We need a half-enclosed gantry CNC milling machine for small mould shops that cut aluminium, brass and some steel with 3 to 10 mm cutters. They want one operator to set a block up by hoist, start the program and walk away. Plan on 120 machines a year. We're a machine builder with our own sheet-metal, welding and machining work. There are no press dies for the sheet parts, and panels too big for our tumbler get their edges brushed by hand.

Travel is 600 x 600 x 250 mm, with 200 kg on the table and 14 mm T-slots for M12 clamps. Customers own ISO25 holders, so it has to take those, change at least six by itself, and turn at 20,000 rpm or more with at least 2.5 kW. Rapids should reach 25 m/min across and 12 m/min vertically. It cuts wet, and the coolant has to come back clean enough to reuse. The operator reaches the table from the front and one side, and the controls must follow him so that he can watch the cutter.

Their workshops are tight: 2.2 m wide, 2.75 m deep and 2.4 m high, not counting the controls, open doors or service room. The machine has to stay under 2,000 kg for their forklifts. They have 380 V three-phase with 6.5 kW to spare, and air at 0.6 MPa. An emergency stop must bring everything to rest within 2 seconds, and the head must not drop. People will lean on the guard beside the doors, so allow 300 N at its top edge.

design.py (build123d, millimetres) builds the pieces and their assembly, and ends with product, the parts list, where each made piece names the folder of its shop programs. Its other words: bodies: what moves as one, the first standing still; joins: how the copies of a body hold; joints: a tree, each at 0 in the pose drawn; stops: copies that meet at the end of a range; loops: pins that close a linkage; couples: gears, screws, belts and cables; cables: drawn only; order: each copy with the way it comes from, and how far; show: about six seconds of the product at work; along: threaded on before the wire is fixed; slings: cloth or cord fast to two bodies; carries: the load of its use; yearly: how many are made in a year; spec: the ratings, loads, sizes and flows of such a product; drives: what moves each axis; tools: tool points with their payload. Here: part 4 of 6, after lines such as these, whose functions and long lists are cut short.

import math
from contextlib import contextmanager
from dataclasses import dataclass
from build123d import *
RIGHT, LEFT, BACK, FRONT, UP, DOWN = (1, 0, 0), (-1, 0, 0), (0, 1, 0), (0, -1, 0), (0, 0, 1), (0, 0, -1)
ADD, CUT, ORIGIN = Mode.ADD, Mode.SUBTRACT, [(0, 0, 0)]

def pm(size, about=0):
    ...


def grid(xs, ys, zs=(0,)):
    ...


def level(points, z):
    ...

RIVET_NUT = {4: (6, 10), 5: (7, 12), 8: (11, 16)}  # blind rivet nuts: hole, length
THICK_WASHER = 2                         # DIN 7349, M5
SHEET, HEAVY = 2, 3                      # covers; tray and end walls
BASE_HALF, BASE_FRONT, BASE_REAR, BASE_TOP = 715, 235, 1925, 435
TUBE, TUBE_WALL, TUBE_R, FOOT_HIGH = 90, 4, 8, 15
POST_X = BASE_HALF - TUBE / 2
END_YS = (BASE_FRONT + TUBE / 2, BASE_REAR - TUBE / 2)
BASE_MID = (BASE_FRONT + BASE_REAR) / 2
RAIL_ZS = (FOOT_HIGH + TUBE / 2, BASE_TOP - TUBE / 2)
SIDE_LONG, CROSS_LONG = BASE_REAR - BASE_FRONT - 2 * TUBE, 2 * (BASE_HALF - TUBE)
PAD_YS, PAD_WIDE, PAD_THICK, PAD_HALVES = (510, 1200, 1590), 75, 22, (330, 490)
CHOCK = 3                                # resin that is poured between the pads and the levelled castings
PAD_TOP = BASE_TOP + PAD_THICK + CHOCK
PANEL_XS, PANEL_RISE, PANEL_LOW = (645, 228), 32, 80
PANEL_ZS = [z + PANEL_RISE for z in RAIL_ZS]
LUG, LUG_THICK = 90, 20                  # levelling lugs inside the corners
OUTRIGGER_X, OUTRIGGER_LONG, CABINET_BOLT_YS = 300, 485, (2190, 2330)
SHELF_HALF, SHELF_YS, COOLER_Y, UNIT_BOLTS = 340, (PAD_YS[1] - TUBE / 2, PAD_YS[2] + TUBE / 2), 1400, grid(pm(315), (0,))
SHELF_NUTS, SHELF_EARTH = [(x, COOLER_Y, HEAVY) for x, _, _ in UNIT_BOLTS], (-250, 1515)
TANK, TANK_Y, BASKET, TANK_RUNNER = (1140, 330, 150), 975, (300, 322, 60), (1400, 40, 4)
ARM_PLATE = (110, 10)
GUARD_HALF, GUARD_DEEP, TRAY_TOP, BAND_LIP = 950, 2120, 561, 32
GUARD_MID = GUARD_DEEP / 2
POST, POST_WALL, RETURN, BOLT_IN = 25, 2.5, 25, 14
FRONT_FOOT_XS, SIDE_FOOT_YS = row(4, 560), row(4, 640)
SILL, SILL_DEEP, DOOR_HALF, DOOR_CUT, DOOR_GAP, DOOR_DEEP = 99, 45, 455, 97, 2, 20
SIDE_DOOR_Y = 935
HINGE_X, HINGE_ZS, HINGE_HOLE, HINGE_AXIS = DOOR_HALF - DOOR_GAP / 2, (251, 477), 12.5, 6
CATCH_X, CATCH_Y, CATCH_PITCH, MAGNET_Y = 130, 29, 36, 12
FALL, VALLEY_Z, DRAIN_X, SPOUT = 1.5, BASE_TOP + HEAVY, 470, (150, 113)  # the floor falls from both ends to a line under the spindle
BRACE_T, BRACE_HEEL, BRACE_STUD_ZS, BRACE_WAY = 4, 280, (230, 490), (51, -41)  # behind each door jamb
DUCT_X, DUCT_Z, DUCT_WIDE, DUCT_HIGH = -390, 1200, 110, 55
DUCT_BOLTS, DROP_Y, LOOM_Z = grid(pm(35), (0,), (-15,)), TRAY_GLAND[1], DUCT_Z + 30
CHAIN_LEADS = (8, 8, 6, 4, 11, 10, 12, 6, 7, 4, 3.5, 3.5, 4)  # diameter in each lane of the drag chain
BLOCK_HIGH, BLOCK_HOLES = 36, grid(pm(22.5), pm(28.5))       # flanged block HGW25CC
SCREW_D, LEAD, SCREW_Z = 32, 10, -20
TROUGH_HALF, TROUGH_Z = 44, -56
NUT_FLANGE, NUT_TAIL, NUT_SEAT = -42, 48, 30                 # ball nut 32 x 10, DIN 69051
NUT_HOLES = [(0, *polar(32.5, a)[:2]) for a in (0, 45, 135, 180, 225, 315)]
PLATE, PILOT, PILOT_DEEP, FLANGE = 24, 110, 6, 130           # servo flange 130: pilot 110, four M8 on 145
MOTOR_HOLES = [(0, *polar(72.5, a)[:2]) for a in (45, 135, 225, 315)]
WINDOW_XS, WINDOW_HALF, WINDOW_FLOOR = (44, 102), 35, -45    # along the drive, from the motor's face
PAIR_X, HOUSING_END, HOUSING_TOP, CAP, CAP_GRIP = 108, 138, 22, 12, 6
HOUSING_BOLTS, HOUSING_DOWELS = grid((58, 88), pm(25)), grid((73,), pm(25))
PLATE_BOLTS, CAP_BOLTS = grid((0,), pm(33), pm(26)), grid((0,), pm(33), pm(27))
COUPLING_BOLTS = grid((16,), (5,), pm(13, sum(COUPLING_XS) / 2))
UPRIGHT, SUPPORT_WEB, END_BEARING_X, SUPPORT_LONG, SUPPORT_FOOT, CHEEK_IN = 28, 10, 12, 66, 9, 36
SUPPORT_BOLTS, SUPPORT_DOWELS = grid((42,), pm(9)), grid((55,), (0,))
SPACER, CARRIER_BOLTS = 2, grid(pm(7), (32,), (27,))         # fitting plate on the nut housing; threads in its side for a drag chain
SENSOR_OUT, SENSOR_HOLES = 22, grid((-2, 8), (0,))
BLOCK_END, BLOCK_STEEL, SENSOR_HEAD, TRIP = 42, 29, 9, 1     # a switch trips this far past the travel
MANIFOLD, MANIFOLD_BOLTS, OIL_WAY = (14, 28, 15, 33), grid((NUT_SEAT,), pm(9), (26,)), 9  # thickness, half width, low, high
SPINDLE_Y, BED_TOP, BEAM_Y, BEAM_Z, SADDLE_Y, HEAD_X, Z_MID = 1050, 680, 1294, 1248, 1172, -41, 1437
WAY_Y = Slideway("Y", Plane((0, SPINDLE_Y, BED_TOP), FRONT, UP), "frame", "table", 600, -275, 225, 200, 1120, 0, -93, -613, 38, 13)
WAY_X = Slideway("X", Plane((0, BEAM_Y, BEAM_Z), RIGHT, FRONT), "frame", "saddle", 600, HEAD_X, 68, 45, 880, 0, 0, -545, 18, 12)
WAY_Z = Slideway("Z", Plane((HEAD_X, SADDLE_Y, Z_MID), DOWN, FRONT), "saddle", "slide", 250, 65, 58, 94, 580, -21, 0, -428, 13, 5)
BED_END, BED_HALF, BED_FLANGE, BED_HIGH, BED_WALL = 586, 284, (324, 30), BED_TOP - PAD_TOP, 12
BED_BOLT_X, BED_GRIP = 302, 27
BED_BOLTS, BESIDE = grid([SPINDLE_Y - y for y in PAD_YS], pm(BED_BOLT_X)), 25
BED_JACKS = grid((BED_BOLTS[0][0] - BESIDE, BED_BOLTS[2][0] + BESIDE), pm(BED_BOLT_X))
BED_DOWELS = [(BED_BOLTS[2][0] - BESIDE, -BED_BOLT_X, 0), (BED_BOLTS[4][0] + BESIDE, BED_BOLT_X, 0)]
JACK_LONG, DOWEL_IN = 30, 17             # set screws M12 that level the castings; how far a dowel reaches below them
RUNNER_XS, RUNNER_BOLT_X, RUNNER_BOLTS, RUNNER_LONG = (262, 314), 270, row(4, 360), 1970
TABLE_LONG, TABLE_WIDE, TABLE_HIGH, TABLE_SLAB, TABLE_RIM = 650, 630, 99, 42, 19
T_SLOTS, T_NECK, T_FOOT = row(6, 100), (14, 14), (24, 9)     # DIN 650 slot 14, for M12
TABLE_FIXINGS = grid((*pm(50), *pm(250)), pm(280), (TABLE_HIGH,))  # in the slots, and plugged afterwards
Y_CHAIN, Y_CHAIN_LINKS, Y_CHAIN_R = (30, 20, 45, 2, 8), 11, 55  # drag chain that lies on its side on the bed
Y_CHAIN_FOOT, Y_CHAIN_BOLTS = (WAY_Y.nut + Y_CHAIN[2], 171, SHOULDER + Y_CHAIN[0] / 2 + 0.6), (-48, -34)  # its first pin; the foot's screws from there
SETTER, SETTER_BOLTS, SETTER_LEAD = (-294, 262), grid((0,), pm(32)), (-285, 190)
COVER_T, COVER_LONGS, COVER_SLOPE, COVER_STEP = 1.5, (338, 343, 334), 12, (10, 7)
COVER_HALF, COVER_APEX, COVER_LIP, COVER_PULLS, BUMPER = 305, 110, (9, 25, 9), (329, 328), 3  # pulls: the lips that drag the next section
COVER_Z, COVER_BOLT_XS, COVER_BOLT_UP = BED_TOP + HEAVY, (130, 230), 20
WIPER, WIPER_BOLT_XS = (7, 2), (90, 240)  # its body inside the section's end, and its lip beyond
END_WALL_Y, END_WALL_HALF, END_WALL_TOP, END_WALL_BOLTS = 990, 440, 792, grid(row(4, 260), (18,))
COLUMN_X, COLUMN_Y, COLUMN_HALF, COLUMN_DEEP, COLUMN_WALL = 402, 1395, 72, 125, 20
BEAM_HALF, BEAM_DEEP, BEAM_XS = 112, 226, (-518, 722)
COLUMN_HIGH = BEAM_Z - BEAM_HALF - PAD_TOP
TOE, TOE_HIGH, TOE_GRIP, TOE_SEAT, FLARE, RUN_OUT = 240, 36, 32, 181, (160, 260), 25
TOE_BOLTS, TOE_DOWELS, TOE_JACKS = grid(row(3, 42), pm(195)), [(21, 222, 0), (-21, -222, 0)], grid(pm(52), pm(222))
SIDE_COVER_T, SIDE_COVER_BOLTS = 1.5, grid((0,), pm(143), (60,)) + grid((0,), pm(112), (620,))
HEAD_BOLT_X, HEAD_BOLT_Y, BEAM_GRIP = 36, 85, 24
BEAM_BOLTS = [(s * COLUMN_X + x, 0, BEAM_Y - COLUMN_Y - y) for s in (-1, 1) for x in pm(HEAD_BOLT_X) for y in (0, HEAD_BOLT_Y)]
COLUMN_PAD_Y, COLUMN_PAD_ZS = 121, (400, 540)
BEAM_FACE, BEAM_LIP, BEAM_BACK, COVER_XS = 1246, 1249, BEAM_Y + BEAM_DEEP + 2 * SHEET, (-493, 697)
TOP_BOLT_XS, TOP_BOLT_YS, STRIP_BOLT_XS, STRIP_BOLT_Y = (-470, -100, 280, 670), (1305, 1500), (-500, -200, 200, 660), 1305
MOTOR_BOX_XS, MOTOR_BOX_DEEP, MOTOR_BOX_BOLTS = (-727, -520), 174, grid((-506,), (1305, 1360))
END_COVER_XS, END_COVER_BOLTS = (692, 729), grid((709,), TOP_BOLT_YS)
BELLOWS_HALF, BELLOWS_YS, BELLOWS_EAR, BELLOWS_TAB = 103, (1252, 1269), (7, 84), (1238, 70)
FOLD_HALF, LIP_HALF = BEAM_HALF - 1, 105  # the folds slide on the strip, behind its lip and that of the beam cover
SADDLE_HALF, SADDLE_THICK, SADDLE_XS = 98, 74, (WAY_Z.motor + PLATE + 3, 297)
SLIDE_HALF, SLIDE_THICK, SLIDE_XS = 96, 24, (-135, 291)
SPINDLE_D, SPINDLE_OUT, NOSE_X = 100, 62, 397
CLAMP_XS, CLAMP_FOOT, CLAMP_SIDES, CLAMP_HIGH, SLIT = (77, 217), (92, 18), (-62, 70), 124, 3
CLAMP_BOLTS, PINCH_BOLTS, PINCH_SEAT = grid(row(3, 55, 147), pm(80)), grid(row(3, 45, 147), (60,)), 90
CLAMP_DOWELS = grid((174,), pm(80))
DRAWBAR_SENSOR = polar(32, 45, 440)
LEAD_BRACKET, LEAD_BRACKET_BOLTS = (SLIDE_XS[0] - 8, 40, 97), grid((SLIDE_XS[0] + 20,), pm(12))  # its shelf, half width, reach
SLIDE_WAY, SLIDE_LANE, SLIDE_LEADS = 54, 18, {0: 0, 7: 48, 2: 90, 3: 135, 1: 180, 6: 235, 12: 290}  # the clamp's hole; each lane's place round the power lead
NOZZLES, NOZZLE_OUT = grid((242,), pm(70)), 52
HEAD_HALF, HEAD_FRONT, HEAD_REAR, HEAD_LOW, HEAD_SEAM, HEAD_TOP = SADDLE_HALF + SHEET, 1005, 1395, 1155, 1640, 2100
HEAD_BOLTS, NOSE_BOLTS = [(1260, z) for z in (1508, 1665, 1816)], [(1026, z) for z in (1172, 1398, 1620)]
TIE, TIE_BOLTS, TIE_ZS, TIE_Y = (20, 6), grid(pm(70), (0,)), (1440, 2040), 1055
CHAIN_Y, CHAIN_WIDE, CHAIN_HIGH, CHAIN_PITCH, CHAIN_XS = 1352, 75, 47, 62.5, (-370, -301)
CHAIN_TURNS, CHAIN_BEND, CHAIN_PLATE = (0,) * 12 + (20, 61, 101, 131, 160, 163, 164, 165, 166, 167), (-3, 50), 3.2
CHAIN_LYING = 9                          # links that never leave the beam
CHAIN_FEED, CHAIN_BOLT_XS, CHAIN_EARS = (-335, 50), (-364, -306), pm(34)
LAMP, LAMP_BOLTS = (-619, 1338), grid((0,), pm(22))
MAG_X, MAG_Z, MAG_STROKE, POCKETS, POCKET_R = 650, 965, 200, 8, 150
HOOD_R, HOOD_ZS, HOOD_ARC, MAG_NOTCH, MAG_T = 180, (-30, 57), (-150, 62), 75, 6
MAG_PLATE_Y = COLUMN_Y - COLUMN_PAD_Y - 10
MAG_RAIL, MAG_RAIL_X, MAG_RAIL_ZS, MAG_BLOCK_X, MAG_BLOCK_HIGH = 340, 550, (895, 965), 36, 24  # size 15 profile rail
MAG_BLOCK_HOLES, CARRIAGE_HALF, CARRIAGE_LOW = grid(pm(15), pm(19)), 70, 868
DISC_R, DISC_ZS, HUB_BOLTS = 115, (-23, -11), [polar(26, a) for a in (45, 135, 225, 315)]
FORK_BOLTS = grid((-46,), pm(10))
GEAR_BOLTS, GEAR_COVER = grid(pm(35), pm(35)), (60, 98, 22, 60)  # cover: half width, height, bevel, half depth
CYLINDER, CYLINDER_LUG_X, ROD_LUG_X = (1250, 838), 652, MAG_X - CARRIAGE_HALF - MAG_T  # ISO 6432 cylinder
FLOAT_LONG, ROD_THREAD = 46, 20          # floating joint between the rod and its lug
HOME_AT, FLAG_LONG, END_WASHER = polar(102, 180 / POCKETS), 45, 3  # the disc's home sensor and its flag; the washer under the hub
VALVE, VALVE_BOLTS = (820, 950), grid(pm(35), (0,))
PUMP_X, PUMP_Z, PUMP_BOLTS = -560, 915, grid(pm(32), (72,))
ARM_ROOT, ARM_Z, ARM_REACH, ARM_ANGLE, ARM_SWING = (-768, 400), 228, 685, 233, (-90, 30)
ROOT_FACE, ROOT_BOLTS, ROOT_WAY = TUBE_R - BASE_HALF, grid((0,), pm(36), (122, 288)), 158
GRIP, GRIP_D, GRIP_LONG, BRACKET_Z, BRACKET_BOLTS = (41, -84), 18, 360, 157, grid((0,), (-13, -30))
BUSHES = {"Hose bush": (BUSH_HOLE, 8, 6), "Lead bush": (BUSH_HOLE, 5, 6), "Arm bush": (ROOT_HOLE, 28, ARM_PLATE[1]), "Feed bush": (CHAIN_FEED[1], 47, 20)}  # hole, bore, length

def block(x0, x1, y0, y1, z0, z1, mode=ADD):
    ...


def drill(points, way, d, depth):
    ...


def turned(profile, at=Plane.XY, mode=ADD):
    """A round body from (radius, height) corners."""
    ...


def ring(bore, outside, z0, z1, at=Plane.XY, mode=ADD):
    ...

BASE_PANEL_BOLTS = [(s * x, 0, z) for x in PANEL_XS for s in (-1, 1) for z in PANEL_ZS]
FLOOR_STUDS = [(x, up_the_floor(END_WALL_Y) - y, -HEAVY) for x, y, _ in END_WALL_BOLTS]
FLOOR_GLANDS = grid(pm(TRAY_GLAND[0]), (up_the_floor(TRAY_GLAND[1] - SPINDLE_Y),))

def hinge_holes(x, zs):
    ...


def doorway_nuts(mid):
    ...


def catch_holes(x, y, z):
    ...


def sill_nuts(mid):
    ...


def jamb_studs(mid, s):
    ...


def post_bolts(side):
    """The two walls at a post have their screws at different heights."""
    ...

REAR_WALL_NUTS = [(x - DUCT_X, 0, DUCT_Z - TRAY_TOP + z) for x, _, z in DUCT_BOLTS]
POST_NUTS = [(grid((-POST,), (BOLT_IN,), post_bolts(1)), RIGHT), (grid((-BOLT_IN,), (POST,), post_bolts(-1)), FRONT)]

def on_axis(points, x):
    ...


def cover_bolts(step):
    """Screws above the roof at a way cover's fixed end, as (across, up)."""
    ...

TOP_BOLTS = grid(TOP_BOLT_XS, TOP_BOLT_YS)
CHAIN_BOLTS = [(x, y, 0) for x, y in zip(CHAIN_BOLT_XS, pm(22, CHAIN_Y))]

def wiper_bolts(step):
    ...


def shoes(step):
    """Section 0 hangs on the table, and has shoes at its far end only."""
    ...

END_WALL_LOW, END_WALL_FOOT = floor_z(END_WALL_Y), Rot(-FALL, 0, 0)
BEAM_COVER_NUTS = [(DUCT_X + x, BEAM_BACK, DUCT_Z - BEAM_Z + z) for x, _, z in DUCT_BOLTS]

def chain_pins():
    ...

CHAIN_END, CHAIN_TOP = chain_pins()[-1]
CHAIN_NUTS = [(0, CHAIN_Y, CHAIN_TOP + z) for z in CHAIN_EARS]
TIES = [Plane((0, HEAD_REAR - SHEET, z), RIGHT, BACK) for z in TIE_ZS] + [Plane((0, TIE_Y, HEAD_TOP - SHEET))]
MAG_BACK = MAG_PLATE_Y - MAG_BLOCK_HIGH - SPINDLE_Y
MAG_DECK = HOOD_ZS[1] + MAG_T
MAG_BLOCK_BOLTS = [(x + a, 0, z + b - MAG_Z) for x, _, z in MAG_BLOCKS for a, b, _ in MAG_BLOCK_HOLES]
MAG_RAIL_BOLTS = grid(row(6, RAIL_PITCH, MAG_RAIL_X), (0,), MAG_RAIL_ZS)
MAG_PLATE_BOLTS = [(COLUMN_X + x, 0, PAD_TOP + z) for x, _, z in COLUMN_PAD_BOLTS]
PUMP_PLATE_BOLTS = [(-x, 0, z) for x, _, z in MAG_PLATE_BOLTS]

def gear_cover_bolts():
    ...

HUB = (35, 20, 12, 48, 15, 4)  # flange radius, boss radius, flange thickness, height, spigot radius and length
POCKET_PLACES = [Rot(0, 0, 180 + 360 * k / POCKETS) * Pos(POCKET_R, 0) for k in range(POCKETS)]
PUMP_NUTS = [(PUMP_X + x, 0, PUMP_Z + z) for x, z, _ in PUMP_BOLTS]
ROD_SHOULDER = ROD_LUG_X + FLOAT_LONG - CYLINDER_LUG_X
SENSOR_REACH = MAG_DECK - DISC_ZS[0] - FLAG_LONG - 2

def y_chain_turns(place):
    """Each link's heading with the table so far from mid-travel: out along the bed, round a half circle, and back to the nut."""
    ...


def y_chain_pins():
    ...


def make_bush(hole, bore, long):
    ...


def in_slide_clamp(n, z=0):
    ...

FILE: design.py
def make_slide_clamp():
    with BuildPart() as clamp:
        add(make_bush(SLIDE_WAY, 0, 12))
        for n in (4, *SLIDE_LEADS):
            drill([in_slide_clamp(n, -12)], UP, CHAIN_LEADS[n], 14)
    return clamp.part


def make_tube_plug():
    with BuildPart() as plug:
        ribs = [p for z in (-10, -7, -4) for p in ((GRIP_D / 2 - 2.5, z), (GRIP_D / 2 - 1.6, z + 2), (GRIP_D / 2 - 1.6, z + 2.5))]
        turned([(0, -10), *ribs, (GRIP_D / 2 - 2.5, 0), (GRIP_D / 2, 0), (GRIP_D / 2 - 1, 2), (0, 2)])
    return plug.part


def make_earth_lug():
    with BuildPart() as lug:
        ring(6.4, 12, 0, 1)
        block(5, 24, *pm(3), 0, 1)
    return lug.part


# ======== Where the copies stand, and the order in which they go on
# Screws on the axes, the head, the magazine and the arm are set with medium thread locker, which has no join of its own
PLACES, BODIES, JOINS, STEPS = {}, {"frame": []}, [], [[]]
HOME = Location()


def facing(point, way, across=None):
    return (Plane(point, across, way) if across else Plane(point, z_dir=way)).location


def turn(at, way):
    return [round(v, 4) for v in (at * Pos(way)).position - at.position]


def spot(at, point):
    return [round(v, 2) for v in (at * Pos(point)).position]


def place(name, spots, body="frame", at=HOME):
    """Sets copies at places or points given in the frame at, and returns their names."""
    names = []
    for where in spots:
        PLACES.setdefault(name, []).append(at * (where if isinstance(where, Location) else Pos(where)))
        names.append(f"{name}-{len(PLACES[name])}")
    BODIES.setdefault(body, []).extend(names)
    return names


def step(names, way, travel, at=HOME, then=()):
    """The copies come from that way; then lists the further moves of their way out."""
    path = [turn(at, move) for move in ([travel * v for v in way], *then)]
    STEPS[-1].append({"put": list(names), **({"path": path} if then else {"from": turn(at, way), "travel": travel})})
    return names


def put(name, spots, way, travel, body="frame", at=HOME, then=()):
    return step(place(name, spots, body, at), way, travel, at, then)


def pour(name, spots, at):
    STEPS[-1].append({"put": place(name, spots, at=at), "in_place": "poured"})


def screws(name, points, way, body="frame", at=HOME, more=1, then=()):
    """Screws whose heads bear at the points and look toward way."""
    return put(name, [facing(p, way) for p in points], way, int(name.rpartition("x")[2]) + more, body, at, then)


def join(how, these, those):
    JOINS.extend([a, b, how] for a in these for b in those)


def clinch(panel, m, points, through, body="frame", at=HOME, t=SHEET):
    """Clinch nuts behind a sheet; the points are on the screws' side."""
    join("press", put(f"Clinch nut M{m}", [facing(Vector(p) + Vector(through) * t, through) for p in points], through, 3, body, at), panel)


def with_nuts(name, where, way, body="frame", at=HOME, *rows, t=SHEET):
    """A sheet and its clinch nuts; each row is (thread, points, the way through the sheet)."""
    panel = put(name, [where], way, 50, body, at)
    for m, points, through in rows:
        clinch(panel, m, points, through, body, at * where, t)
    return panel


def studs(panel, size, points, way, body="frame", at=HOME):
    """Flush studs that are pressed in at the points and stand out toward way."""
    join("press", put("Stud " + size, [facing(p, way) for p in points], tuple(-v for v in way), int(size[3:]) + 1, body, at), panel)


def lock_nuts(m, points, way, body="frame", at=HOME):
    put(f"Lock nut M{m}", [facing(p, way) for p in points], way, 12, body, at)


def rivet_nuts(tube, m, points, way, body="frame", at=HOME):
    """Blind rivet nuts whose faces look toward way."""
    join("crimp", put(f"Rivet nut M{m}", [facing(p, way) for p in points], way, RIVET_NUT[m][1] + 1, body, at), tube)


def bush(name, sheet, where, body="frame", at=HOME):
    join("press", put(name, [HOME], UP, BUSHES[name][2] + 2 if name in BUSHES else 6, body, at * where), sheet)


def earth_stud(at, body="frame", t=SHEET):
    """A screw of its own at a spot that is masked from the coat: a toothed washer bites the sheet under the ring terminal and its nut."""
    screws("Button screw M6x12", [(0, 0, -t)], DOWN, body, at)
    for name, z in (("Toothed washer", 0), ("Earth lug", 0.7), ("Earth nut", 1.7)):
        put(name, [(0, 0, z)], UP, 12, body, at)


@contextmanager
def group(name, way, travel, at=HOME, then=()):
    STEPS.append([])
    yield
    steps = STEPS.pop()
    STEPS[-1].append({"group": name, "steps": steps})
    step(["@" + name], way, travel, at, then)


ALONG_Y, UPRIGHT_TUBE, HALF_TURN = Rot(0, 0, 90), Rot(0, 90, 0), Rot(0, 0, 180)

# ---- Base: MAG welded, with its tray. It is no datum: the pads stay as rolled and are drilled in a jig after welding,
# and bed and gantry are levelled over them on jack screws, chocked with resin, bolted and dowelled
feet = put("Foot plate", grid(pm(POST_X), END_YS), UP, 100)
posts = put("Base post", [Pos(x, y, FOOT_HIGH) * Rot(0, 0, 180 * (x > 0)) for x in pm(POST_X) for y in END_YS], UP, 500)
sides = put("Side rail", [Pos(x, BASE_MID, RAIL_ZS[0]) * ALONG_Y for x in pm(POST_X)], UP, 500)
ends = put("Cross rail", grid((0,), END_YS, RAIL_ZS[:1]), UP, 500)
low_rails = put("Cross rail", grid((0,), PAD_YS[1:], RAIL_ZS[:1]), UP, 500)
lug_places = [Pos(s * CROSS_LONG / 2, y, FOOT_HIGH + TUBE_R) * Rot(0, 0, a) for s, y, a in
              ((-1, BASE_FRONT + TUBE, 0), (-1, BASE_REAR - TUBE, 270), (1, BASE_FRONT + TUBE, 90), (1, BASE_REAR - TUBE, 180))]
lugs = put("Levelling lug", lug_places, UP, 500)
SHELF = Pos(0, 0, RAIL_ZS[0] + TUBE / 2)
shelf = with_nuts("Shelf", SHELF, UP, "frame", HOME, (5, SHELF_NUTS, DOWN), t=HEAVY)
TANK_AT = SHELF * Pos(0, TANK_Y, TANK_RUNNER[2])
tank_runners = put("Tank runner", [Rot(0, 0, a) * Pos(0, -TANK[1] / 2 - 2 - TANK_RUNNER[2], -TANK_RUNNER[2]) for a in (0, 180)], UP, 500, at=TANK_AT)
props = put("Prop", [Pos(x, y, sum(RAIL_ZS) / 2) * UPRIGHT_TUBE for y in PAD_YS[1:] for x in pm(COLUMN_X)], UP, 500)
arm_plate = put("Arm plate", [(ROOT_FACE, ARM_ROOT[1], 0)], UP, 500)
top_sides = put("Side rail", [Pos(x, BASE_MID, RAIL_ZS[1]) * ALONG_Y for x in pm(POST_X)], UP, 200)
top_ends = put("Cross rail", grid((0,), END_YS, RAIL_ZS[1:]), UP, 200)
top_rails = put("Cross rail", grid((0,), PAD_YS, RAIL_ZS[1:]), UP, 200)
outriggers = put("Outrigger", [Pos(x, BASE_REAR + OUTRIGGER_LONG / 2, RAIL_ZS[1]) * ALONG_Y for x in pm(OUTRIGGER_X)], BACK, 100)
pads = put("Bed pad", [(0, PAD_YS[0], BASE_TOP)], UP, 100)
pads = pads + put("Gantry pad", [Pos(0, PAD_YS[1], BASE_TOP) * HALF_TURN, Pos(0, PAD_YS[2], BASE_TOP)], UP, 100)
for k in range(4):
    join("weld", [posts[k]], [feet[k], sides[k // 2], top_sides[k // 2], ends[k % 2], top_ends[k % 2]])
    join("weld", [lugs[k]], [sides[k // 2], ends[k % 2]])
    join("weld", [props[k]], [low_rails[k // 2], top_rails[1 + k // 2]])
join("weld", low_rails, sides)
join("weld", top_rails, top_sides)
join("weld", shelf, low_rails)
join("weld", tank_runners, sides)
join("weld", arm_plate, [sides[0], top_sides[0]])
join("weld", outriggers, top_ends[1:])
for pad, rail in zip(pads, top_rails):
    join("weld", [pad], [rail])

# ---- Tray: seam welded, to the pads too, so that only its drains let coolant out
WALLS = {"front": Pos(0, 0), "right": Pos(GUARD_HALF, GUARD_MID) * ALONG_Y, "rear": Pos(0, GUARD_DEEP) * HALF_TURN, "left": Pos(-GUARD_HALF, GUARD_MID) * Rot(0, 0, -90)}
ENDS = {s: Pos(0, SPINDLE_Y, 0) * Rot(0, 0, 90 - 90 * s) for s in (-1, 1)}
FLOORS, floors = {s: out * Pos(0, 0, VALLEY_Z) * Rot(FALL, 0, 0) for s, out in ENDS.items()}, []
DOORWAYS, JAMB_BACK = {"front": 0, "right": SIDE_DOOR_Y - GUARD_MID}, DOOR_HALF + SHEET + BRACE_T
BRACES = {("front", -1): "Front brace", ("front", 1): "Front brace", ("right", -1): "Near side brace", ("right", 1): "Far side brace"}


def band(name, side, bolts):
    return with_nuts(name, Pos(0, 0, BASE_TOP), FRONT, "frame", WALLS[side], (5, grid(bolts, (BOLT_IN,), (TRAY_TOP - BASE_TOP,)), DOWN), t=HEAVY)[0]


for s, x, bearers in [(s, x, [rail]) for s in (-1, 1) for x, rail in zip(pm(POST_X), top_sides)] + [(-1, x, [top_ends[0], top_rails[0]]) for x in pm(JAMB_BACK - BRACE_T / 2)]:
    wedge = put("Floor wedge", [(s * x, 0, BASE_TOP)], UP, 50, at=ENDS[s])
    join("weld", wedge, bearers + ["Tray floor-1" if s < 0 else "Rear floor-1"])
with group("tray", UP, 200):
    for s, name in ((-1, "Tray floor"), (1, "Rear floor")):
        with group(name.lower(), UP, 100):
            floors += put(name, [FLOORS[s]], UP, 100)
            studs(floors[-1:], "M5x15", FLOOR_STUDS, UP, at=FLOORS[s])
    join("weld", floors, put("Drain spout", grid(pm(DRAIN_X), (SPINDLE_Y,), (VALLEY_Z,)), DOWN, 20))
    side_bands = [band("Side band", side, SIDE_FOOT_YS) for side in ("right", "left")]
    end_bands = [band("End band", side, FRONT_FOOT_XS) for side in ("front", "rear")]
    for (side, s), name in BRACES.items():
        at = WALLS[side] * Pos(DOORWAYS[side] + s * JAMB_BACK - BRACE_T * (s > 0), 0, TRAY_TOP)
        brace = put(name, [HOME], BACK, 40, at=at, then=[(0, 0, 150)])
        join("weld", brace, [(end_bands if side == "front" else side_bands)[0], floors[name == "Far side brace"]])
        bush("Lead bush", brace, facing((BRACE_T, *BRACE_WAY), RIGHT), at=at)
join("weld", floors[:1], floors[1:] + end_bands[:1] + pads[:1])
join("weld", floors[1:], end_bands[1:] + pads[1:])
join("weld", side_bands, floors + end_bands)
put("Gland", FLOOR_GLANDS, UP, 40, at=FLOORS[1])
put("Gland nut", level(FLOOR_GLANDS, -HEAVY - 7), DOWN, 120, at=FLOORS[1])

# ---- What goes into the base
for name, y, corner_lugs in (("front jacks", -250, lug_places[::2]), ("rear jacks", 250, lug_places[1::2])):
    jacks = [spot(at, (LUG / 2 - 5, LUG / 2 - 5, 0)) for at in corner_lugs]
    with group(name, UP, 120, then=[(0, y, 0)]):
        put("Levelling screw", level(jacks, 70), UP, 75)
        put("Levelling nut", level(jacks, FOOT_HIGH + TUBE_R + LUG_THICK), DOWN, 60)
earth_stud(SHELF * Pos(*SHELF_EARTH, HEAVY), t=HEAVY)
put("Water cooler", [(0, COOLER_Y, HEAVY)], RIGHT, 1100, at=SHELF)
tank = put("Coolant tank", [TANK_AT], RIGHT, 1350)
join("rests", tank, tank_runners)
for at in (TANK_AT, TANK_AT * HALF_TURN):  # each draws out at its side of the base
    join("rests", put("Chip basket", [((TANK[0] - BASKET[0]) / 2, 0, TANK[2])], RIGHT, 500, at=at), tank)
screws("Button screw M5x8", level(SHELF_NUTS, HEAVY + 3), UP, at=SHELF)
for tube, xs, zs in ((posts[0], [-PANEL_XS[0]], PANEL_ZS), (posts[2], PANEL_XS[:1], PANEL_ZS), (ends[0], pm(PANEL_XS[1]), PANEL_ZS[:1]), (top_ends[0], pm(PANEL_XS[1]), PANEL_ZS[1:])):
    rivet_nuts([tube], 5, grid(xs, (BASE_FRONT,), zs), FRONT)
for tube, x in zip(outriggers, pm(OUTRIGGER_X)):
    rivet_nuts([tube], 8, grid((x,), CABINET_BOLT_YS, (BASE_TOP,)), UP)
bush("Arm bush", arm_plate, facing((ROOT_FACE + ARM_PLATE[1], ARM_ROOT[1], ROOT_WAY), RIGHT))
put("Base panel", [(0, BASE_FRONT, 0)], FRONT, 100)
screws("Button screw M5x16", [(x, BASE_FRONT - SHEET, z) for x, _, z in BASE_PANEL_BOLTS], FRONT)

JOINTS, COUPLES, STOPS, DRIVES, UNIT = [], [], [], [], {}


def build_axis(way, casting, servo, plugs):
    """Rails, blocks, switches, ball screw, supports, coupling and motor on a casting; returns the carriage's frame."""
    at, base, rotor = way.at, way.base, way.name + " screw"
    carriage, shaft = at * Pos(way.pose, 0, 0), at * facing((way.motor, 0, SCREW_Z), RIGHT, BACK)
    nut, motor, far = carriage * Pos(way.nut, 0, 0), at * Pos(way.motor, 0, 0), at * Pos(way.support, 0, 0)
    seat = way.support + END_BEARING_X - way.motor
    put(way.name + " rail", grid((way.rail_mid,), pm(way.gauge)), UP, 60, base, at)
    screws("Cap screw M6x25", grid([way.rail_mid + x for x in way.rail_holes], pm(way.gauge), (13,)), UP, base, at)
    put("Limit switch", way.sensors, UP, 30, base, at)
    screws("Countersunk screw M3x10", [(sensor * Pos(x, y, 5)).position for sensor in way.sensors for x, y, _ in SENSOR_HOLES], UP, base, at)

    def slide_on(xs):
        for x in xs:
            put("Guide block", grid((x,), pm(way.gauge)), RIGHT, way.rail_mid + way.rail / 2 - way.pose - x + 45, way.moves, carriage)

    early = [x for x in pm(way.span) if x + BLOCK_END < way.nut + NUT_FLANGE]  # these blocks needn't pass the nut
    slide_on(early)
    with group(way.name + " drive", UP, 120, at):
        UNIT[way.name] = step(place(way.name + " ball screw", [HOME], rotor, shaft) + place("Ball nut", [(0, 0, SCREW_Z)], way.moves, nut), UP, 100, at)
        put("Nut housing", [HOME], RIGHT, 900, way.moves, nut)
        screws("Cap screw M8x25", on_axis(NUT_HOLES, NUT_FLANGE), LEFT, way.moves, nut)
        put("Oil manifold", [HOME], UP, 30, way.moves, nut)
        screws("Cap screw M4x20", [(x + MANIFOLD[0], y, z) for x, y, z in MANIFOLD_BOLTS], RIGHT, way.moves, nut)
        with group(way.name + " cap", LEFT, 250, at):
            cap = put("Bearing cap", [(HOUSING_END, 0, 0)], LEFT, 50, base, motor)
            stop = put(way.name + " buffer", [(0, 0, HOUSING_END + CAP)], UP, 20, base, shaft)
        for z in (HOUSING_END - 15, PAIR_X):
            inner, outer = place("Screw bearing inner", [(0, 0, z)], rotor, shaft), place("Screw bearing outer", [(0, 0, z)], base, shaft)
            step(inner + outer, DOWN, 100, shaft)
            join("press", inner, UNIT[way.name][:1])
        put("Bearing housing", [HOME], LEFT, 150, base, motor)
        screws("Cap screw M6x20", on_axis(CAP_BOLTS, HOUSING_END + CAP_GRIP), RIGHT, base, motor, CAP - CAP_GRIP + 2, [(0, 0, 120)])
        put("Locknut", [(0, 0, PAIR_X - 16)], DOWN, 110, rotor, shaft)
        with group(way.name + " support", RIGHT, 80, at):
            support = put("End support", [HOME], RIGHT, 50, base, far)
            end_stop = put("End buffer", [facing((0, 0, SCREW_Z), LEFT)], LEFT, 20, base, far)
        inner = place("End bearing inner", [(0, 0, seat)], rotor, shaft)
        step(inner + place("End bearing outer", [(0, 0, seat)], base, shaft), UP, 70, shaft)
        clip = put("Circlip", [(0, 0, seat + 15.05)], UP, 50, rotor, shaft)
    slide_on(x for x in pm(way.span) if x not in early)
    join("press", cap, stop)
    join("press", support, end_stop)
    join("press", inner, UNIT[way.name][:1])
    join("snap", clip, UNIT[way.name][:1])
    screws("Cap screw M8x25", level(HOUSING_BOLTS, WINDOW_FLOOR), UP, base, motor)
    join("press", put("Housing dowel", level(HOUSING_DOWELS, WINDOW_FLOOR - 24), UP, 100, base, motor), casting)
    join("press", put("Housing dowel", level(SUPPORT_DOWELS, TROUGH_Z + SUPPORT_FOOT - 24), UP, 100, base, far), casting)
    screws("Cap screw M8x20", level(SUPPORT_BOLTS, TROUGH_Z + SUPPORT_FOOT), UP, base, far)
    put("Nut spacer", [(0, 0, BLOCK_HIGH - SPACER)], UP, 30, way.moves, nut)
    put("Motor plate", [HOME], LEFT, 60, base, motor)
    screws("Cap screw M8x20", on_axis(PLATE_BOLTS, PLATE - 9), LEFT, base, motor)
    coupling = put("Coupling", [HOME], DOWN, 110, rotor, shaft)
    unit = step(place(servo, [Rot(0, 0, plugs)], base, shaft) + place(servo + " rotor", [HOME], rotor, shaft), DOWN, 80, shaft)
    screws("Cap screw M8x30", on_axis(MOTOR_HOLES, -12), LEFT, base, motor)
    screws("Cap screw M5x16", COUPLING_BOLTS, BACK, rotor, shaft, 60)
    join("clamp", coupling, [unit[1], UNIT[way.name][0]])
    along = turn(at, RIGHT)
    JOINTS.append({"name": way.name, "type": "slide", "on": base, "moves": way.moves, "at": spot(carriage, (0, 0, BLOCK_HIGH)), "axis": along, "range": way.range})
    JOINTS.append({"name": rotor, "type": "hinge", "on": base, "moves": rotor, "at": spot(shaft, (0, 0, PAIR_X)), "axis": along})
    STOPS.extend({"joint": way.name, "at": end, "between": UNIT[way.name][1:] + ring} for end, ring in zip(way.range, (stop, end_stop)))
    COUPLES.append({"follows": rotor, "drive": way.name, "ratio": -360 / LEAD, "between": UNIT[way.name], "unit": True})
    thrust = 2 * math.pi * 0.9 * 1000 / LEAD  # newtons for each N m at the motor, which gives its rated torque up to 250 mm/s
    DRIVES.append({"joint": way.name, "by": unit, "rated": round(5.4 * thrust), "peak": round(14 * thrust), "speed": 250 if way is WAY_Z else 500, "brake": way is WAY_Z})
    return carriage * Pos(0, 0, BLOCK_HIGH)


def bolt_carriage(way, at, block_screw, nut_screw):
    screws(block_screw, level(way.block_bolts, way.grip), UP, way.moves, at)
    screws(nut_screw, level(way.nut_bolts, way.grip), UP, way.moves, at)


# ---- Y: bed, table and way covers
with group("bed", UP, 300):
    bed = put("Bed", [WAY_Y.at], UP, 300)
    screws("Set screw M12x30", level(BED_JACKS, JACK_LONG - CHOCK - BED_HIGH), UP, at=WAY_Y.at, more=5)
pour("Bed chock", level(BED_BOLTS, -BED_HIGH), WAY_Y.at)
screws("Cap screw M16x50", level(BED_BOLTS, BED_GRIP - BED_HIGH), UP, at=WAY_Y.at)
join("press", put("Bed dowel", level(BED_DOWELS, -BED_HIGH - DOWEL_IN), UP, 50, at=WAY_Y.at), bed)
TABLE = build_axis(WAY_Y, bed, "Servo", 90)
Y_TURNS, ON_SIDE = y_chain_turns(WAY_Y.pose), Rot(90, 0, 0)
Y_FOOT, *Y_LINKS, Y_HEAD = [WAY_Y.at * Pos(pin) * Rot(0, 0, -angle) * ON_SIDE for pin, angle in zip([Y_CHAIN_FOOT, *y_chain_pins()], [0, *Y_TURNS, 180])]
Y_BODIES = [f"Y link {k + 1}" for k in range(Y_CHAIN_LINKS)]
chain = place("Y chain foot", [Y_FOOT]) + place("Y chain head", [Y_HEAD], "table")
for k, (at, body, carrier, before) in enumerate(zip(Y_LINKS, Y_BODIES, ["frame", *Y_BODIES], [0, *Y_TURNS])):
    chain += place(("Y outer link", "Y inner link")[k % 2], [at], body)
    JOINTS.append({"name": body, "type": "hinge", "on": carrier, "moves": body, "at": spot(at, (0, 0, 0)), "axis": list(DOWN),
                   "range": [round(end - Y_TURNS[k] + before, 2) for end in CHAIN_BEND], "limp": True})
step(chain, UP, 50)
screws("Button screw M4x12", grid(Y_CHAIN_BOLTS, (2 * Y_CHAIN[3] + 0.3 - Y_CHAIN[0] / 2,)), BACK, at=Y_FOOT, more=20)
screws("Cap screw M4x25", [(WAY_Y.nut + x, y + 16, z - BLOCK_HIGH) for x, y, z in CARRIER_BOLTS], BACK, "table", TABLE)
END_WALL = Pos(0, END_WALL_Y, END_WALL_LOW) * HALF_TURN
for s, out in ENDS.items():
    with group(f"end wall {s:+}", UP, 400):
        wall = put("End wall", [END_WALL], UP, 400, at=out)
        studs(wall, "M5x15", [(x, END_WALL_Y + HEAVY, COVER_Z + z) for x, z in cover_bolts(2)], FRONT, at=out)
    put("Wide washer", level(END_WALL_BOLTS, HEAVY), UP, 12, at=out * END_WALL * END_WALL_FOOT)
    lock_nuts(5, level(END_WALL_BOLTS, HEAVY + THICK_WASHER), UP, at=out * END_WALL * END_WALL_FOOT)
put("Cover runner", [out * Pos(0, 0, BED_TOP) for out in ENDS.values()], UP, 150)
screws("Button screw M5x12", grid(RUNNER_BOLTS, pm(RUNNER_BOLT_X), (HEAVY,)), UP, at=WAY_Y.at)
table = put("Table", [TABLE], UP, 150, "table")
bolt_carriage(WAY_Y, TABLE, "Cap screw M8x50", "Cap screw M10x55")
for name, points in (("Small plug", WAY_Y.block_bolts), ("Large plug", WAY_Y.nut_bolts)):  # they keep coolant off the screws and guides
    join("press", put(name, level(points, TABLE_HIGH), UP, 10, "table", TABLE), table)
join("press", put("Slot plug", level(TABLE_FIXINGS, TABLE_HIGH - T_NECK[1] - T_FOOT[1]), UP, 30, "table", TABLE), table)
bush("Lead bush", table, Pos(*SETTER_LEAD, TABLE_HIGH), "table", TABLE)
put("Tool setter", [(*SETTER, TABLE_HIGH)], UP, 80, "table", TABLE)
screws("Cap screw M5x16", [(SETTER[0] + x, SETTER[1] + y, TABLE_HIGH + 8) for x, y, _ in SETTER_BOLTS], UP, "table", TABLE)
WIPERS, COVER_SIDES, BUMPED = ("Table wiper", "Middle wiper"), {"front cover": -1, "rear cover": 1}, COVER_T + BUMPER
END_COVER_Y = END_WALL_Y - COVER_LONGS[2]
MIDDLE_ENDS = (END_COVER_Y + BUMPED - COVER_PULLS[1], END_WALL_Y - COVER_T - WIPER[1] - COVER_LONGS[1])


def with_y_chain(y):
    """Y, and the links of its drag chain but for the two at its ends."""
    turns = y_chain_turns(WAY_Y.pose + y)
    return {"Y": y, **{Y_BODIES[k]: round(turns[k] - turns[k - 1] - Y_TURNS[k] + Y_TURNS[k - 1], 2) for k in range(1, Y_CHAIN_LINKS - 1)}}


def table_end(s, y=0):
    return TABLE_LONG / 2 - s * (WAY_Y.pose + y)


def taken_along(middle, near):
    """A middle section stays where it is until the table's section pushes or drags it."""
    return min(max(middle, near + BUMPED), near + COVER_PULLS[0] - BUMPED)


def fit_section(k, section, body, at):
    wiper = put(WIPERS[k], [HOME], BACK, 12, body, at)
    for bolt in wiper_bolts(k):
        screws("Button screw M3x6", ORIGIN, UP, body, at * bolt.location)
    join("snap", put("Slide shoe", shoes(k), DOWN, 12, body, at), section)
    return wiper


MIDDLES = {side: taken_along(MIDDLE_ENDS[1], table_end(s)) for side, s in COVER_SIDES.items()}
for side, s in COVER_SIDES.items():
    out, middle = ENDS[s], MIDDLES[side]
    last = put("End cover", [(0, END_COVER_Y, COVER_Z)], FRONT, 15, at=out, then=[(0, 0, 150)])
    lock_nuts(5, [(x, END_WALL_Y - COVER_T, COVER_Z + z) for x, z in cover_bolts(2)], FRONT, at=out)
    with group(side, FRONT, 15, out, [(0, 0, 150)]):
        at, half = out * Pos(0, middle, COVER_Z), COVER_HALF - COVER_STEP[0]
        section = put("Middle cover", [HOME], UP, 150, side, at)
        for x, y, toward in ((half + 4.5, 0, 1), (half - 6, COVER_PULLS[1], -1)):
            for hand in (-1, 1):
                bumper = put("Bumper", [(hand * x, y + COVER_T / 2, sum(COVER_LIP[:2]) / 2)], (hand * toward, 0, 0), 8, side, at)
                join("press", bumper, section)
        wiper = fit_section(1, section, side, at)
    with group(side + " on the table", UP, 150):
        at = out * Pos(0, table_end(s), COVER_Z)
        section = put("Table cover", [HOME], UP, 150, "table", at)
        join("weld", section, put("Cover head", [HOME], FRONT, 20, "table", at))  # in short stitches, so that the roof stays flat
        fit_section(0, section, "table", at)
    screws("Button screw M5x10", [(x, COVER_T, z) for x, z in cover_bolts(0)], BACK, "table", at)
    reach = [end - middle for end in MIDDLE_ENDS]
    JOINTS.append({"name": side, "type": "slide", "on": "frame", "moves": side, "at": spot(out, (0, middle, COVER_Z)), "axis": [0, s, 0], "range": reach,
                   "after": with_y_chain(-WAY_Y.pose)})
    STOPS += [{"joint": side, "at": end, "between": pair + last} for end, pair in zip(reach, (bumper, wiper))]

# ---- Gantry and X
COLUMNS = [Pos(s * COLUMN_X, COLUMN_Y, PAD_TOP) * Rot(0, 0, 90 - 90 * s) for s in (-1, 1)]
with group("gantry", UP, 700):
    beam = put("Beam", [WAY_X.at], UP, 300)
    for k, at in enumerate(COLUMNS, 1):
        with group(f"column {k}", DOWN, 30):
            column = put("Column", [at], UP, 700)
            join("press", put("Beam dowel", [(0, 0, COLUMN_HIGH - 12)], UP, 20, at=at), column)
            screws("Set screw M12x30", level(TOE_JACKS, JACK_LONG - CHOCK), UP, at=at, more=6)
            for side in (at * Pos(COLUMN_HALF, 0, 0), at * HALF_TURN * Pos(COLUMN_HALF, 0, 0)):
                put("Column cover", [HOME], RIGHT, 20, at=side)
                screws("Button screw M5x10", [(SIDE_COVER_T, y, z) for _, y, z in SIDE_COVER_BOLTS], RIGHT, at=side)
    screws("Cap screw M16x50", [(x, BEAM_GRIP - BEAM_HALF, z) for x, _, z in BEAM_BOLTS], BACK, at=WAY_X.at)
for k, at in enumerate(COLUMNS, 1):  # the gantry is squared to the table's travel before it is chocked
    pour("Column chock", [HOME, HALF_TURN], at)
    screws("Cap screw M16x55", level(TOE_BOLTS, TOE_GRIP), UP, at=at)
    join("press", put("Column dowel", level(TOE_DOWELS, -DOWEL_IN), UP, 52, at=at), [f"Column-{k}"])
BEAM, BEAM_FRONT, beam_top = Pos(0, 0, BEAM_Z), Pos(0, BEAM_FACE, BEAM_Z), BEAM_HALF + SHEET
put("Beam strip", [BEAM], DOWN, 50)
screws("Button screw M5x10", grid(STRIP_BOLT_XS, (STRIP_BOLT_Y,), (-beam_top,)), DOWN, at=BEAM)
SADDLE = build_axis(WAY_X, beam, "Servo", -90)
saddle = put("Saddle", [WAY_Z.at], FRONT, 200, "saddle")
bolt_carriage(WAY_X, SADDLE, "Cap screw M8x30", "Cap screw M10x35")

# ---- Z and spindle
SLIDE = build_axis(WAY_Z, saddle, "Brake servo", 0)
slide = put("Slide", [SLIDE], FRONT, 100, "slide")
bolt_carriage(WAY_Z, SLIDE, "Cap screw M8x25", "Cap screw M10x30")
CLAMP = SLIDE * Pos(0, 0, SLIDE_THICK)
NOSE = Pos(spot(CLAMP, (NOSE_X, 0, SPINDLE_OUT)))
join("press", put("Clamp dowel", level(CLAMP_DOWELS, -15), UP, 20, "slide", CLAMP), slide)
clamp = put("Spindle clamp", [CLAMP], FRONT, 150, "slide")
screws("Cap screw M8x35", level(CLAMP_BOLTS, CLAMP_FOOT[1]), UP, "slide", CLAMP)
spindle = step(place("Spindle", [NOSE], "slide") + place("Spindle shaft", [NOSE], "spindle"), UP, 400)
put("Drawbar sensor", [DRAWBAR_SENSOR], UP, 30, "slide", NOSE)
screws("Cap screw M8x45", level(PINCH_BOLTS, PINCH_SEAT), UP, "slide", CLAMP)
join("clamp", clamp, spindle[:1])
for x, y, _ in NOZZLES:
    valve = CLAMP * Pos(x, y, 0)
    step(place("Coolant valve", [valve], "slide") + place("Nozzle", [Pos(spot(valve, (10, 0, NOZZLE_OUT))) * Rot(0, 0, 180 * (y > 0))], "slide"), FRONT, 120)
LEAD_CLAMP = Pos(spot(CLAMP, (LEAD_BRACKET[0], 0, SPINDLE_OUT)))
bracket = put("Lead bracket", [CLAMP], FRONT, 120, "slide")
screws("Button screw M5x10", level(LEAD_BRACKET_BOLTS, SHEET), UP, "slide", CLAMP)
join("press", put("Slide clamp", [LEAD_CLAMP], UP, 16, "slide"), bracket)
gripper = put("Gripper", [NOSE], DOWN, 70, "spindle")
join("snap", put("Tool holder", [NOSE], DOWN, 60, "spindle"), gripper)  # not a snap alone: the drawbar's disc springs draw it into the taper, and air releases it
JOINTS.append({"name": "spindle", "type": "hinge", "on": "slide", "moves": "spindle", "at": spot(NOSE, (0, 0, 0)), "axis": list(DOWN)})
DRIVES.append({"joint": "spindle", "by": spindle, "rated": 1.2, "peak": 1.8, "speed": 24000 * 6})

# ---- Tool magazine and oil pump
MAG, MAG_PLATE = Pos(MAG_X, SPINDLE_Y, MAG_Z), Pos(0, MAG_PLATE_Y, 0)
cylinder = facing((CYLINDER_LUG_X + MAG_T, *CYLINDER), RIGHT, BACK)
with group("magazine plate", FRONT, 100):
    join("weld", put("Magazine plate", [MAG_PLATE], FRONT, 50), put("Cylinder lug", [(CYLINDER_LUG_X, 0, 0)], DOWN, 50))
screws("Cap screw M8x25", MAG_PLATE_BOLTS, FRONT, at=MAG_PLATE)
put("Magazine rail", [facing((MAG_RAIL_X, 0, z), FRONT, RIGHT) for z in MAG_RAIL_ZS], FRONT, 50, at=MAG_PLATE)
screws("Cap screw M4x16", [(x, -9.5, z) for x, _, z in MAG_RAIL_BOLTS], FRONT, at=MAG_PLATE, more=70, then=[(0, 0, 600)])
for x in pm(MAG_BLOCK_X, MAG_X):
    put("Magazine block", [facing((x, 0, z), FRONT, RIGHT) for z in MAG_RAIL_ZS], RIGHT, 300, "carriage", MAG_PLATE)
put("Valve block", [facing((VALVE[0], 0, VALVE[1]), FRONT, RIGHT)], FRONT, 60, at=MAG_PLATE)
screws("Cap screw M4x10", [(VALVE[0] + x, -3, VALVE[1]) for x, _, _ in VALVE_BOLTS], FRONT, at=MAG_PLATE)
ram = step(place("Air cylinder", [cylinder]) + place("Piston rod", [cylinder], "carriage"), RIGHT, 100)
put("Thin nut", [(0, 0, -MAG_T - 8)], DOWN, 60, at=cylinder)
put("Floating joint", [(0, 0, ROD_SHOULDER - FLOAT_LONG)], DOWN, 25, "carriage", cylinder)
with group("magazine carriage", LEFT, 20, then=[(0, -100, 0)]):
    deck = put("Magazine carriage", [MAG], UP, 50, "carriage")
    join("weld", deck, put("Magazine hood", [MAG], DOWN, 120, "carriage") + put("Rod lug", [(ROD_LUG_X, 0, 0)], DOWN, 50, "carriage"))
    join("weld", deck, put("Carriage rib", grid((-CARRIAGE_HALF - MAG_T, CARRIAGE_HALF), (0,)), UP, 160, "carriage", MAG))
screws("Cap screw M5x14", [(x, MAG_BACK - MAG_T, z) for x, _, z in MAG_BLOCK_BOLTS], FRONT, "carriage", MAG, 60)
put("Rod nut", [facing((ROD_LUG_X, *CYLINDER), LEFT)], LEFT, 20, "carriage")

gear = step(place("Gear motor", [(0, 0, MAG_DECK)], "carriage", MAG) + place("Gear shaft", [(0, 0, MAG_DECK)], "disc", MAG), UP, 120)
screws("Cap screw M6x16", level(GEAR_BOLTS, HOOD_ZS[1]), DOWN, "carriage", MAG)
with group("gear cover", UP, 120):
    join("weld", put("Gear cover", [(0, 0, MAG_DECK)], UP, 50, "carriage", MAG), put("Gear cover face", [(0, -GEAR_COVER[3], MAG_DECK)], FRONT, 50, "carriage", MAG))
screws("Button screw M4x8", level(gear_cover_bolts(), MAG_DECK + SHEET), UP, "carriage", MAG)
put("Home sensor", level([HOME_AT], MAG_DECK), UP, SENSOR_REACH + 2, "carriage", MAG)
put("Sensor nut", level([HOME_AT], HOOD_ZS[1] - 4), DOWN, SENSOR_REACH, "carriage", MAG)
put("Magazine hub", [(0, 0, DISC_ZS[1])], DOWN, 80, "disc", MAG)
put("End washer", [(0, 0, DISC_ZS[1] - HUB[5] - END_WASHER)], DOWN, 30, "disc", MAG)  # it draws the hub up against the shaft's shoulder
screws("Cap screw M6x20", [(0, 0, DISC_ZS[1] - HUB[5] - END_WASHER)], DOWN, "disc", MAG, 40, [(400, 0, 0)])
put("Set screw M6x10", [facing((0, HUB[1], DISC_ZS[1] + 30), BACK)], BACK, 30, "disc", MAG, [(0, 0, -100)])
with group("disc", DOWN, 80):
    disc = put("Magazine disc", [(0, 0, DISC_ZS[0])], UP, 50, "disc", MAG)
    join("press", put("Home flag", level([HOME_AT], DISC_ZS[0]), UP, 20, "disc", MAG), disc)
    forks = put("Tool fork", [at * Pos(0, 0, DISC_ZS[1]) for at in POCKET_PLACES], UP, 30, "disc", MAG)
    screws("Cap screw M5x16", [spot(at, (x, y, DISC_ZS[1] + 6)) for at in POCKET_PLACES for x, y, _ in FORK_BOLTS], UP, "disc", MAG)
    for at, fork in zip(POCKET_PLACES[1:], forks[1:]):  # the first pocket's tool is in the spindle
        join("snap", put("Tool holder", [HOME], RIGHT, 40, "disc", MAG * at), [fork])
screws("Cap screw M6x20", level(HUB_BOLTS, DISC_ZS[0]), DOWN, "disc", MAG, 80)
JOINTS.append({"name": "magazine slide", "type": "slide", "on": "frame", "moves": "carriage", "at": [MAG_X, MAG_PLATE_Y, MAG_RAIL_ZS[0]], "axis": list(LEFT), "range": [0, MAG_STROKE]})
JOINTS.append({"name": "magazine", "type": "hinge", "on": "carriage", "moves": "disc", "at": [MAG_X, SPINDLE_Y, MAG_Z], "axis": list(UP)})
STOPS += [{"joint": "magazine slide", "at": end, "between": ram[::-1]} for end in (0, MAG_STROKE)]
DRIVES += [{"joint": "magazine slide", "by": ram, "rated": 245, "peak": 290, "speed": 300}, {"joint": "magazine", "by": gear, "rated": 10, "peak": 28, "speed": 360}]
pump_plate = Pos(0, COLUMN_Y + COLUMN_PAD_Y, 0)
with group("pump plate", BACK, 60):
    with_nuts("Pump plate", pump_plate, BACK, "frame", HOME, (5, PUMP_NUTS, BACK), t=HEAVY)
screws("Cap screw M8x20", [(x, HEAVY, z) for x, _, z in PUMP_PLATE_BOLTS], BACK, at=pump_plate)
put("Oil pump", [facing((PUMP_X, 0, PUMP_Z), FRONT, RIGHT)], FRONT, 100, at=pump_plate)
screws("Button screw M5x8", [(x, -3, z) for x, _, z in PUMP_NUTS], FRONT, at=pump_plate)

# ---- Gantry covers
BELLOWS = {"Left bellows": (HEAD_X - SADDLE_HALF - MOTOR_BOX_XS[1], 30, -1), "Right bellows": (END_COVER_XS[0] - HEAD_X - SADDLE_HALF, 37, 1)}  # a fold opens to 25
for name, (long, _, hand) in BELLOWS.items():
    side = BEAM * Pos(HEAD_X + hand * SADDLE_HALF, 0, 0)
    put(name, [side], UP, BEAM_HALF - LIP_HALF, then=[(0, -100, 0)])
    screws("Button screw M4x8", grid((2 * hand,), (BELLOWS_TAB[0],), pm(BELLOWS_TAB[1])), (hand, 0, 0), "saddle", side)
with group("beam cover", UP, 12, then=[(0, 300, 0)]):
    beam_cover = with_nuts("Beam cover", BEAM, UP, "frame", HOME, (5, BEAM_COVER_NUTS, FRONT))
    bush("Beam clamp", beam_cover, facing((DUCT_X, BEAM_BACK, LOOM_Z), BACK, RIGHT))
screws("Button screw M5x10", level(TOP_BOLTS, beam_top), UP, at=BEAM)
with group("motor cover", LEFT, 250):
    lamp_nuts = [(LAMP[0] + x, LAMP[1] + y - BEAM_FACE, beam_top) for x, y, _ in LAMP_BOLTS]
    join("weld", with_nuts("Motor cover", BEAM_FRONT, FRONT, "frame", HOME, (4, lamp_nuts, DOWN)), put("Motor cover back", [(0, MOTOR_BOX_DEEP, 0)], BACK, 50, at=BEAM_FRONT))
screws("Button screw M5x10", level(MOTOR_BOX_BOLTS, beam_top), UP, at=BEAM)
put("Beam end", [BEAM_FRONT], RIGHT, 80)
screws("Button screw M5x10", level(END_COVER_BOLTS, beam_top), UP, at=BEAM)
screws("Button screw M4x8", grid((MOTOR_BOX_XS[1] - BELLOWS_EAR[0], END_COVER_XS[0] + BELLOWS_EAR[0]), (0,), pm(BELLOWS_EAR[1])), FRONT, at=BEAM_FRONT)
HEAD = Pos(HEAD_X, 0, 0)
with group("head cover", UP, 1000):
    cheeks = put("Left head side", [(-HEAD_HALF, 0, 0)], LEFT, 50, "saddle", HEAD)
    strips = put("Head front", [HEAD], RIGHT, 250, "saddle") + put("Head tie", [tie.location for tie in TIES], RIGHT, 250, "saddle", HEAD)
    with group("chain side", RIGHT, 50):
        cheeks = cheeks + with_nuts("Right head side", Pos(SADDLE_HALF, 0, 0), RIGHT, "saddle", HEAD, (5, [(SHEET, y, z) for _, y, z in CHAIN_NUTS], LEFT))
        bush("Head clamp", cheeks[1:], facing((SADDLE_HALF, CHAIN_Y, CHAIN_TOP), LEFT, BACK), "saddle", HEAD)
join("weld", cheeks, strips)
screws("Button screw M5x10", [(-HEAD_HALF, y, z) for y, z in HEAD_BOLTS], LEFT, "saddle", HEAD)
screws("Button screw M5x10", [(HEAD_HALF, y, z) for y, z in HEAD_BOLTS], RIGHT, "saddle", HEAD)
put("Head back", [HEAD], BACK, 400, "saddle")
for tie in TIES:
    screws("Button screw M5x8", level(TIE_BOLTS, SHEET), UP, "saddle", HEAD * tie.location)
with group("head nose", FRONT, 100):
    nose = with_nuts("Head nose", HEAD, FRONT, "saddle", HOME, *[(4, [(s * SADDLE_HALF, y, z) for y, z in NOSE_BOLTS], (-s, 0, 0)) for s in (-1, 1)])
    join("weld", nose, put("Nose lid", [(0, 0, HEAD_SEAM - SHEET - 0.5)], UP, 50, "saddle", HEAD))
for s in (-1, 1):
    screws("Button screw M4x6", [(s * HEAD_HALF, y, z) for y, z in NOSE_BOLTS], (s, 0, 0), "saddle", HEAD)
LINKS = [Pos(x, CHAIN_Y, z) * Rot(0, -angle, 0) for (x, z), angle in zip(chain_pins(), CHAIN_TURNS)]
LINK_BODIES = ["frame" if k < CHAIN_LYING else f"link {k + 1}" for k in range(len(LINKS))]
chain = place("Chain foot", [(0, CHAIN_Y, LINKS[0].position.Z)]) + place("Chain head", [(HEAD_HALF, CHAIN_Y, CHAIN_TOP)], "saddle", HEAD)
for k, (at, body) in enumerate(zip(LINKS, LINK_BODIES)):
    chain += place(("Outer link", "Inner link")[k % 2], [at], body)
    if body != "frame":
        bent = CHAIN_TURNS[k] - CHAIN_TURNS[k - 1]
        JOINTS.append({"name": body, "type": "hinge", "on": LINK_BODIES[k - 1], "moves": body, "at": spot(at, (0, 0, 0)), "axis": list(FRONT),
                       "range": [CHAIN_BEND[0] * (k > CHAIN_LYING) - bent, CHAIN_BEND[1] - bent], "limp": True})
step(chain, UP, 4, then=[(0, 300, 0)])
screws("Button screw M5x12", level(CHAIN_BOLTS, beam_top + 3), UP, at=BEAM, more=60)
bush("Feed bush", beam, Pos(CHAIN_FEED[0], CHAIN_Y, beam_top + 3), at=BEAM)
screws("Button screw M5x8", [(HEAD_HALF + 3, CHAIN_Y, CHAIN_TOP + z) for z in CHAIN_EARS], RIGHT, "saddle", HEAD)
LAMP_AT = Pos(*LAMP, BEAM_Z + beam_top)
lamp = step(place("Lamp base", [LAMP_AT]) + place("Lamp", [LAMP_AT], "lamp"), UP, 60)
screws("Button screw M4x10", level(LAMP_BOLTS, 5), UP, at=LAMP_AT)
JOINTS.append({"name": "lamp", "type": "hinge", "on": "frame", "moves": "lamp", "at": spot(LAMP_AT, (0, 0, 34)), "axis": list(UP), "range": [-120, 0], "holds_by": lamp})  # the gooseneck bends every way
next(j for j in JOINTS if j["name"] == "X")["after"] = {"lamp": -45}  # the lamp leans into the head's way until it is turned aside


# ---- Guard and doors
def hang_door(name, at, x, zs, hand, swing, stop):
    """Hinges of a door whose pivot is at x; hand is the side on which the wall is. stop names the copies that meet when it is open."""
    for z in zs:
        hinge = at * Pos(x, 0, z) * Rot(0, 180 * (hand > 0), 0)
        step(place("Hinge", [hinge]) + place("Hinge leaf", [hinge], name), FRONT, 40, at)
    for s, body in ((hand, "frame"), (-hand, name)):
        screws("Countersunk screw M5x10", [(a, -5, z) for a, _, z in hinge_holes(x + s * HINGE_HOLE, zs)], FRONT, body, at)
    JOINTS.append({"name": name, "type": "hinge", "on": "frame", "moves": name, "at": spot(at, (x, -HINGE_AXIS, zs[0])), "axis": [0, 0, hand], "range": [0, swing]})
    STOPS.append({"joint": name, "at": swing, "between": stop})


def door_switch(at, x, z):
    put("Door switch", [(x, CATCH_Y, z)], UP, 40, at=at)
    screws("Cap screw M4x18", catch_holes(x, CATCH_Y, z + 14), UP, at=at)


def door_magnet(skin, body, at, x, z, name="Door magnet"):
    """The sensor's coded magnet or the lock's tongue, which also keeps the door shut, on the door's lower flange."""
    studs(skin, "M4x20", catch_holes(x, MAGNET_Y, z), UP, body, at)
    put(name, [(x, MAGNET_Y, z + SHEET)], UP, 20, body, at)
    lock_nuts(4, catch_holes(x, MAGNET_Y, z + SHEET + 10), UP, body, at)


SIDES = {"front": (GUARD_HALF, FRONT_FOOT_XS, "Front post"), "right": (GUARD_MID, SIDE_FOOT_YS, "Rear post"), "rear": (GUARD_HALF, FRONT_FOOT_XS, "Rear post"), "left": (GUARD_MID, SIDE_FOOT_YS, "Front post")}
WALL_NUTS = {side: [(5, doorway_nuts(mid), BACK), (4, sill_nuts(mid), DOWN)] for side, mid in DOORWAYS.items()}
WALL_NUTS["rear"] = [(5, [(x, SHEET, z) for x, _, z in REAR_WALL_NUTS], FRONT)]
INSIDE_GUARD = [(0, 60, 0), (0, 0, 800)]  # the way out from behind a wall
duct = put("Cable duct", [(DUCT_X, (BEAM_BACK + GUARD_DEEP - SHEET) / 2, DUCT_Z)], DOWN, 100)
bush("Drop grommet", duct, Pos(DUCT_X, DROP_Y, DUCT_Z + SHEET))
screws("Button screw M5x8", [(DUCT_X + x, BEAM_BACK + SHEET, DUCT_Z + z) for x, _, z in DUCT_BOLTS], BACK)
for side, (half, foot, post) in SIDES.items():
    at = WALLS[side] * Pos(0, 0, TRAY_TOP)
    if side in WALL_NUTS:
        with group(side + " wall", FRONT, 100, at):
            wall = with_nuts(side.capitalize() + " wall", HOME, FRONT, "frame", at, *WALL_NUTS[side])
            for s in (-1, 1) if side in DOORWAYS else ():
                studs(wall, "M5x15", jamb_studs(DOORWAYS[side], s), (s, 0, 0), at=at)
    else:
        put("Left wall", [HOME], FRONT, 100, at=at)
    screws("Button screw M5x8", grid(foot, (BOLT_IN,), (SHEET,)), UP, at=at, then=[(0, 36, 0)])
for side, s in BRACES:
    at = WALLS[side] * Pos(s * (SHEET + BRACE_T), 0, TRAY_TOP)
    for name, out in (("Wide washer", 0), ("Lock nut M5", THICK_WASHER)):
        put(name, [facing((x + s * out, y, z), (s, 0, 0)) for x, y, z in jamb_studs(DOORWAYS[side], s)], (s, 0, 0), 14, at=at, then=INSIDE_GUARD)
screws("Button screw M5x8", [(DUCT_X + x, GUARD_DEEP - 2 * SHEET, DUCT_Z + z) for x, _, z in DUCT_BOLTS], FRONT, more=40, then=[(-100, 0, 0)])
bush("Duct grommet", ["Rear wall-1"], facing((DUCT_X, GUARD_DEEP - SHEET, LOOM_Z), FRONT, RIGHT))
for side, (half, foot, post) in SIDES.items():
    at = WALLS[side] * Pos(half, 0, TRAY_TOP)
    with group(side + " post", FRONT, 60, at):
        tube = put(post, [HOME], FRONT, 60, at=at)
        for points, way in POST_NUTS:
            rivet_nuts(tube, 5, points, tuple(-v for v in way), at=at)
for side, (half, foot, post) in SIDES.items():
    for s in (-1, 1):
        screws("Button screw M5x16", grid((s * (half - POST - SHEET),), (BOLT_IN,), post_bolts(s)), (-s, 0, 0), at=WALLS[side] * Pos(0, 0, TRAY_TOP), more=10, then=INSIDE_GUARD)
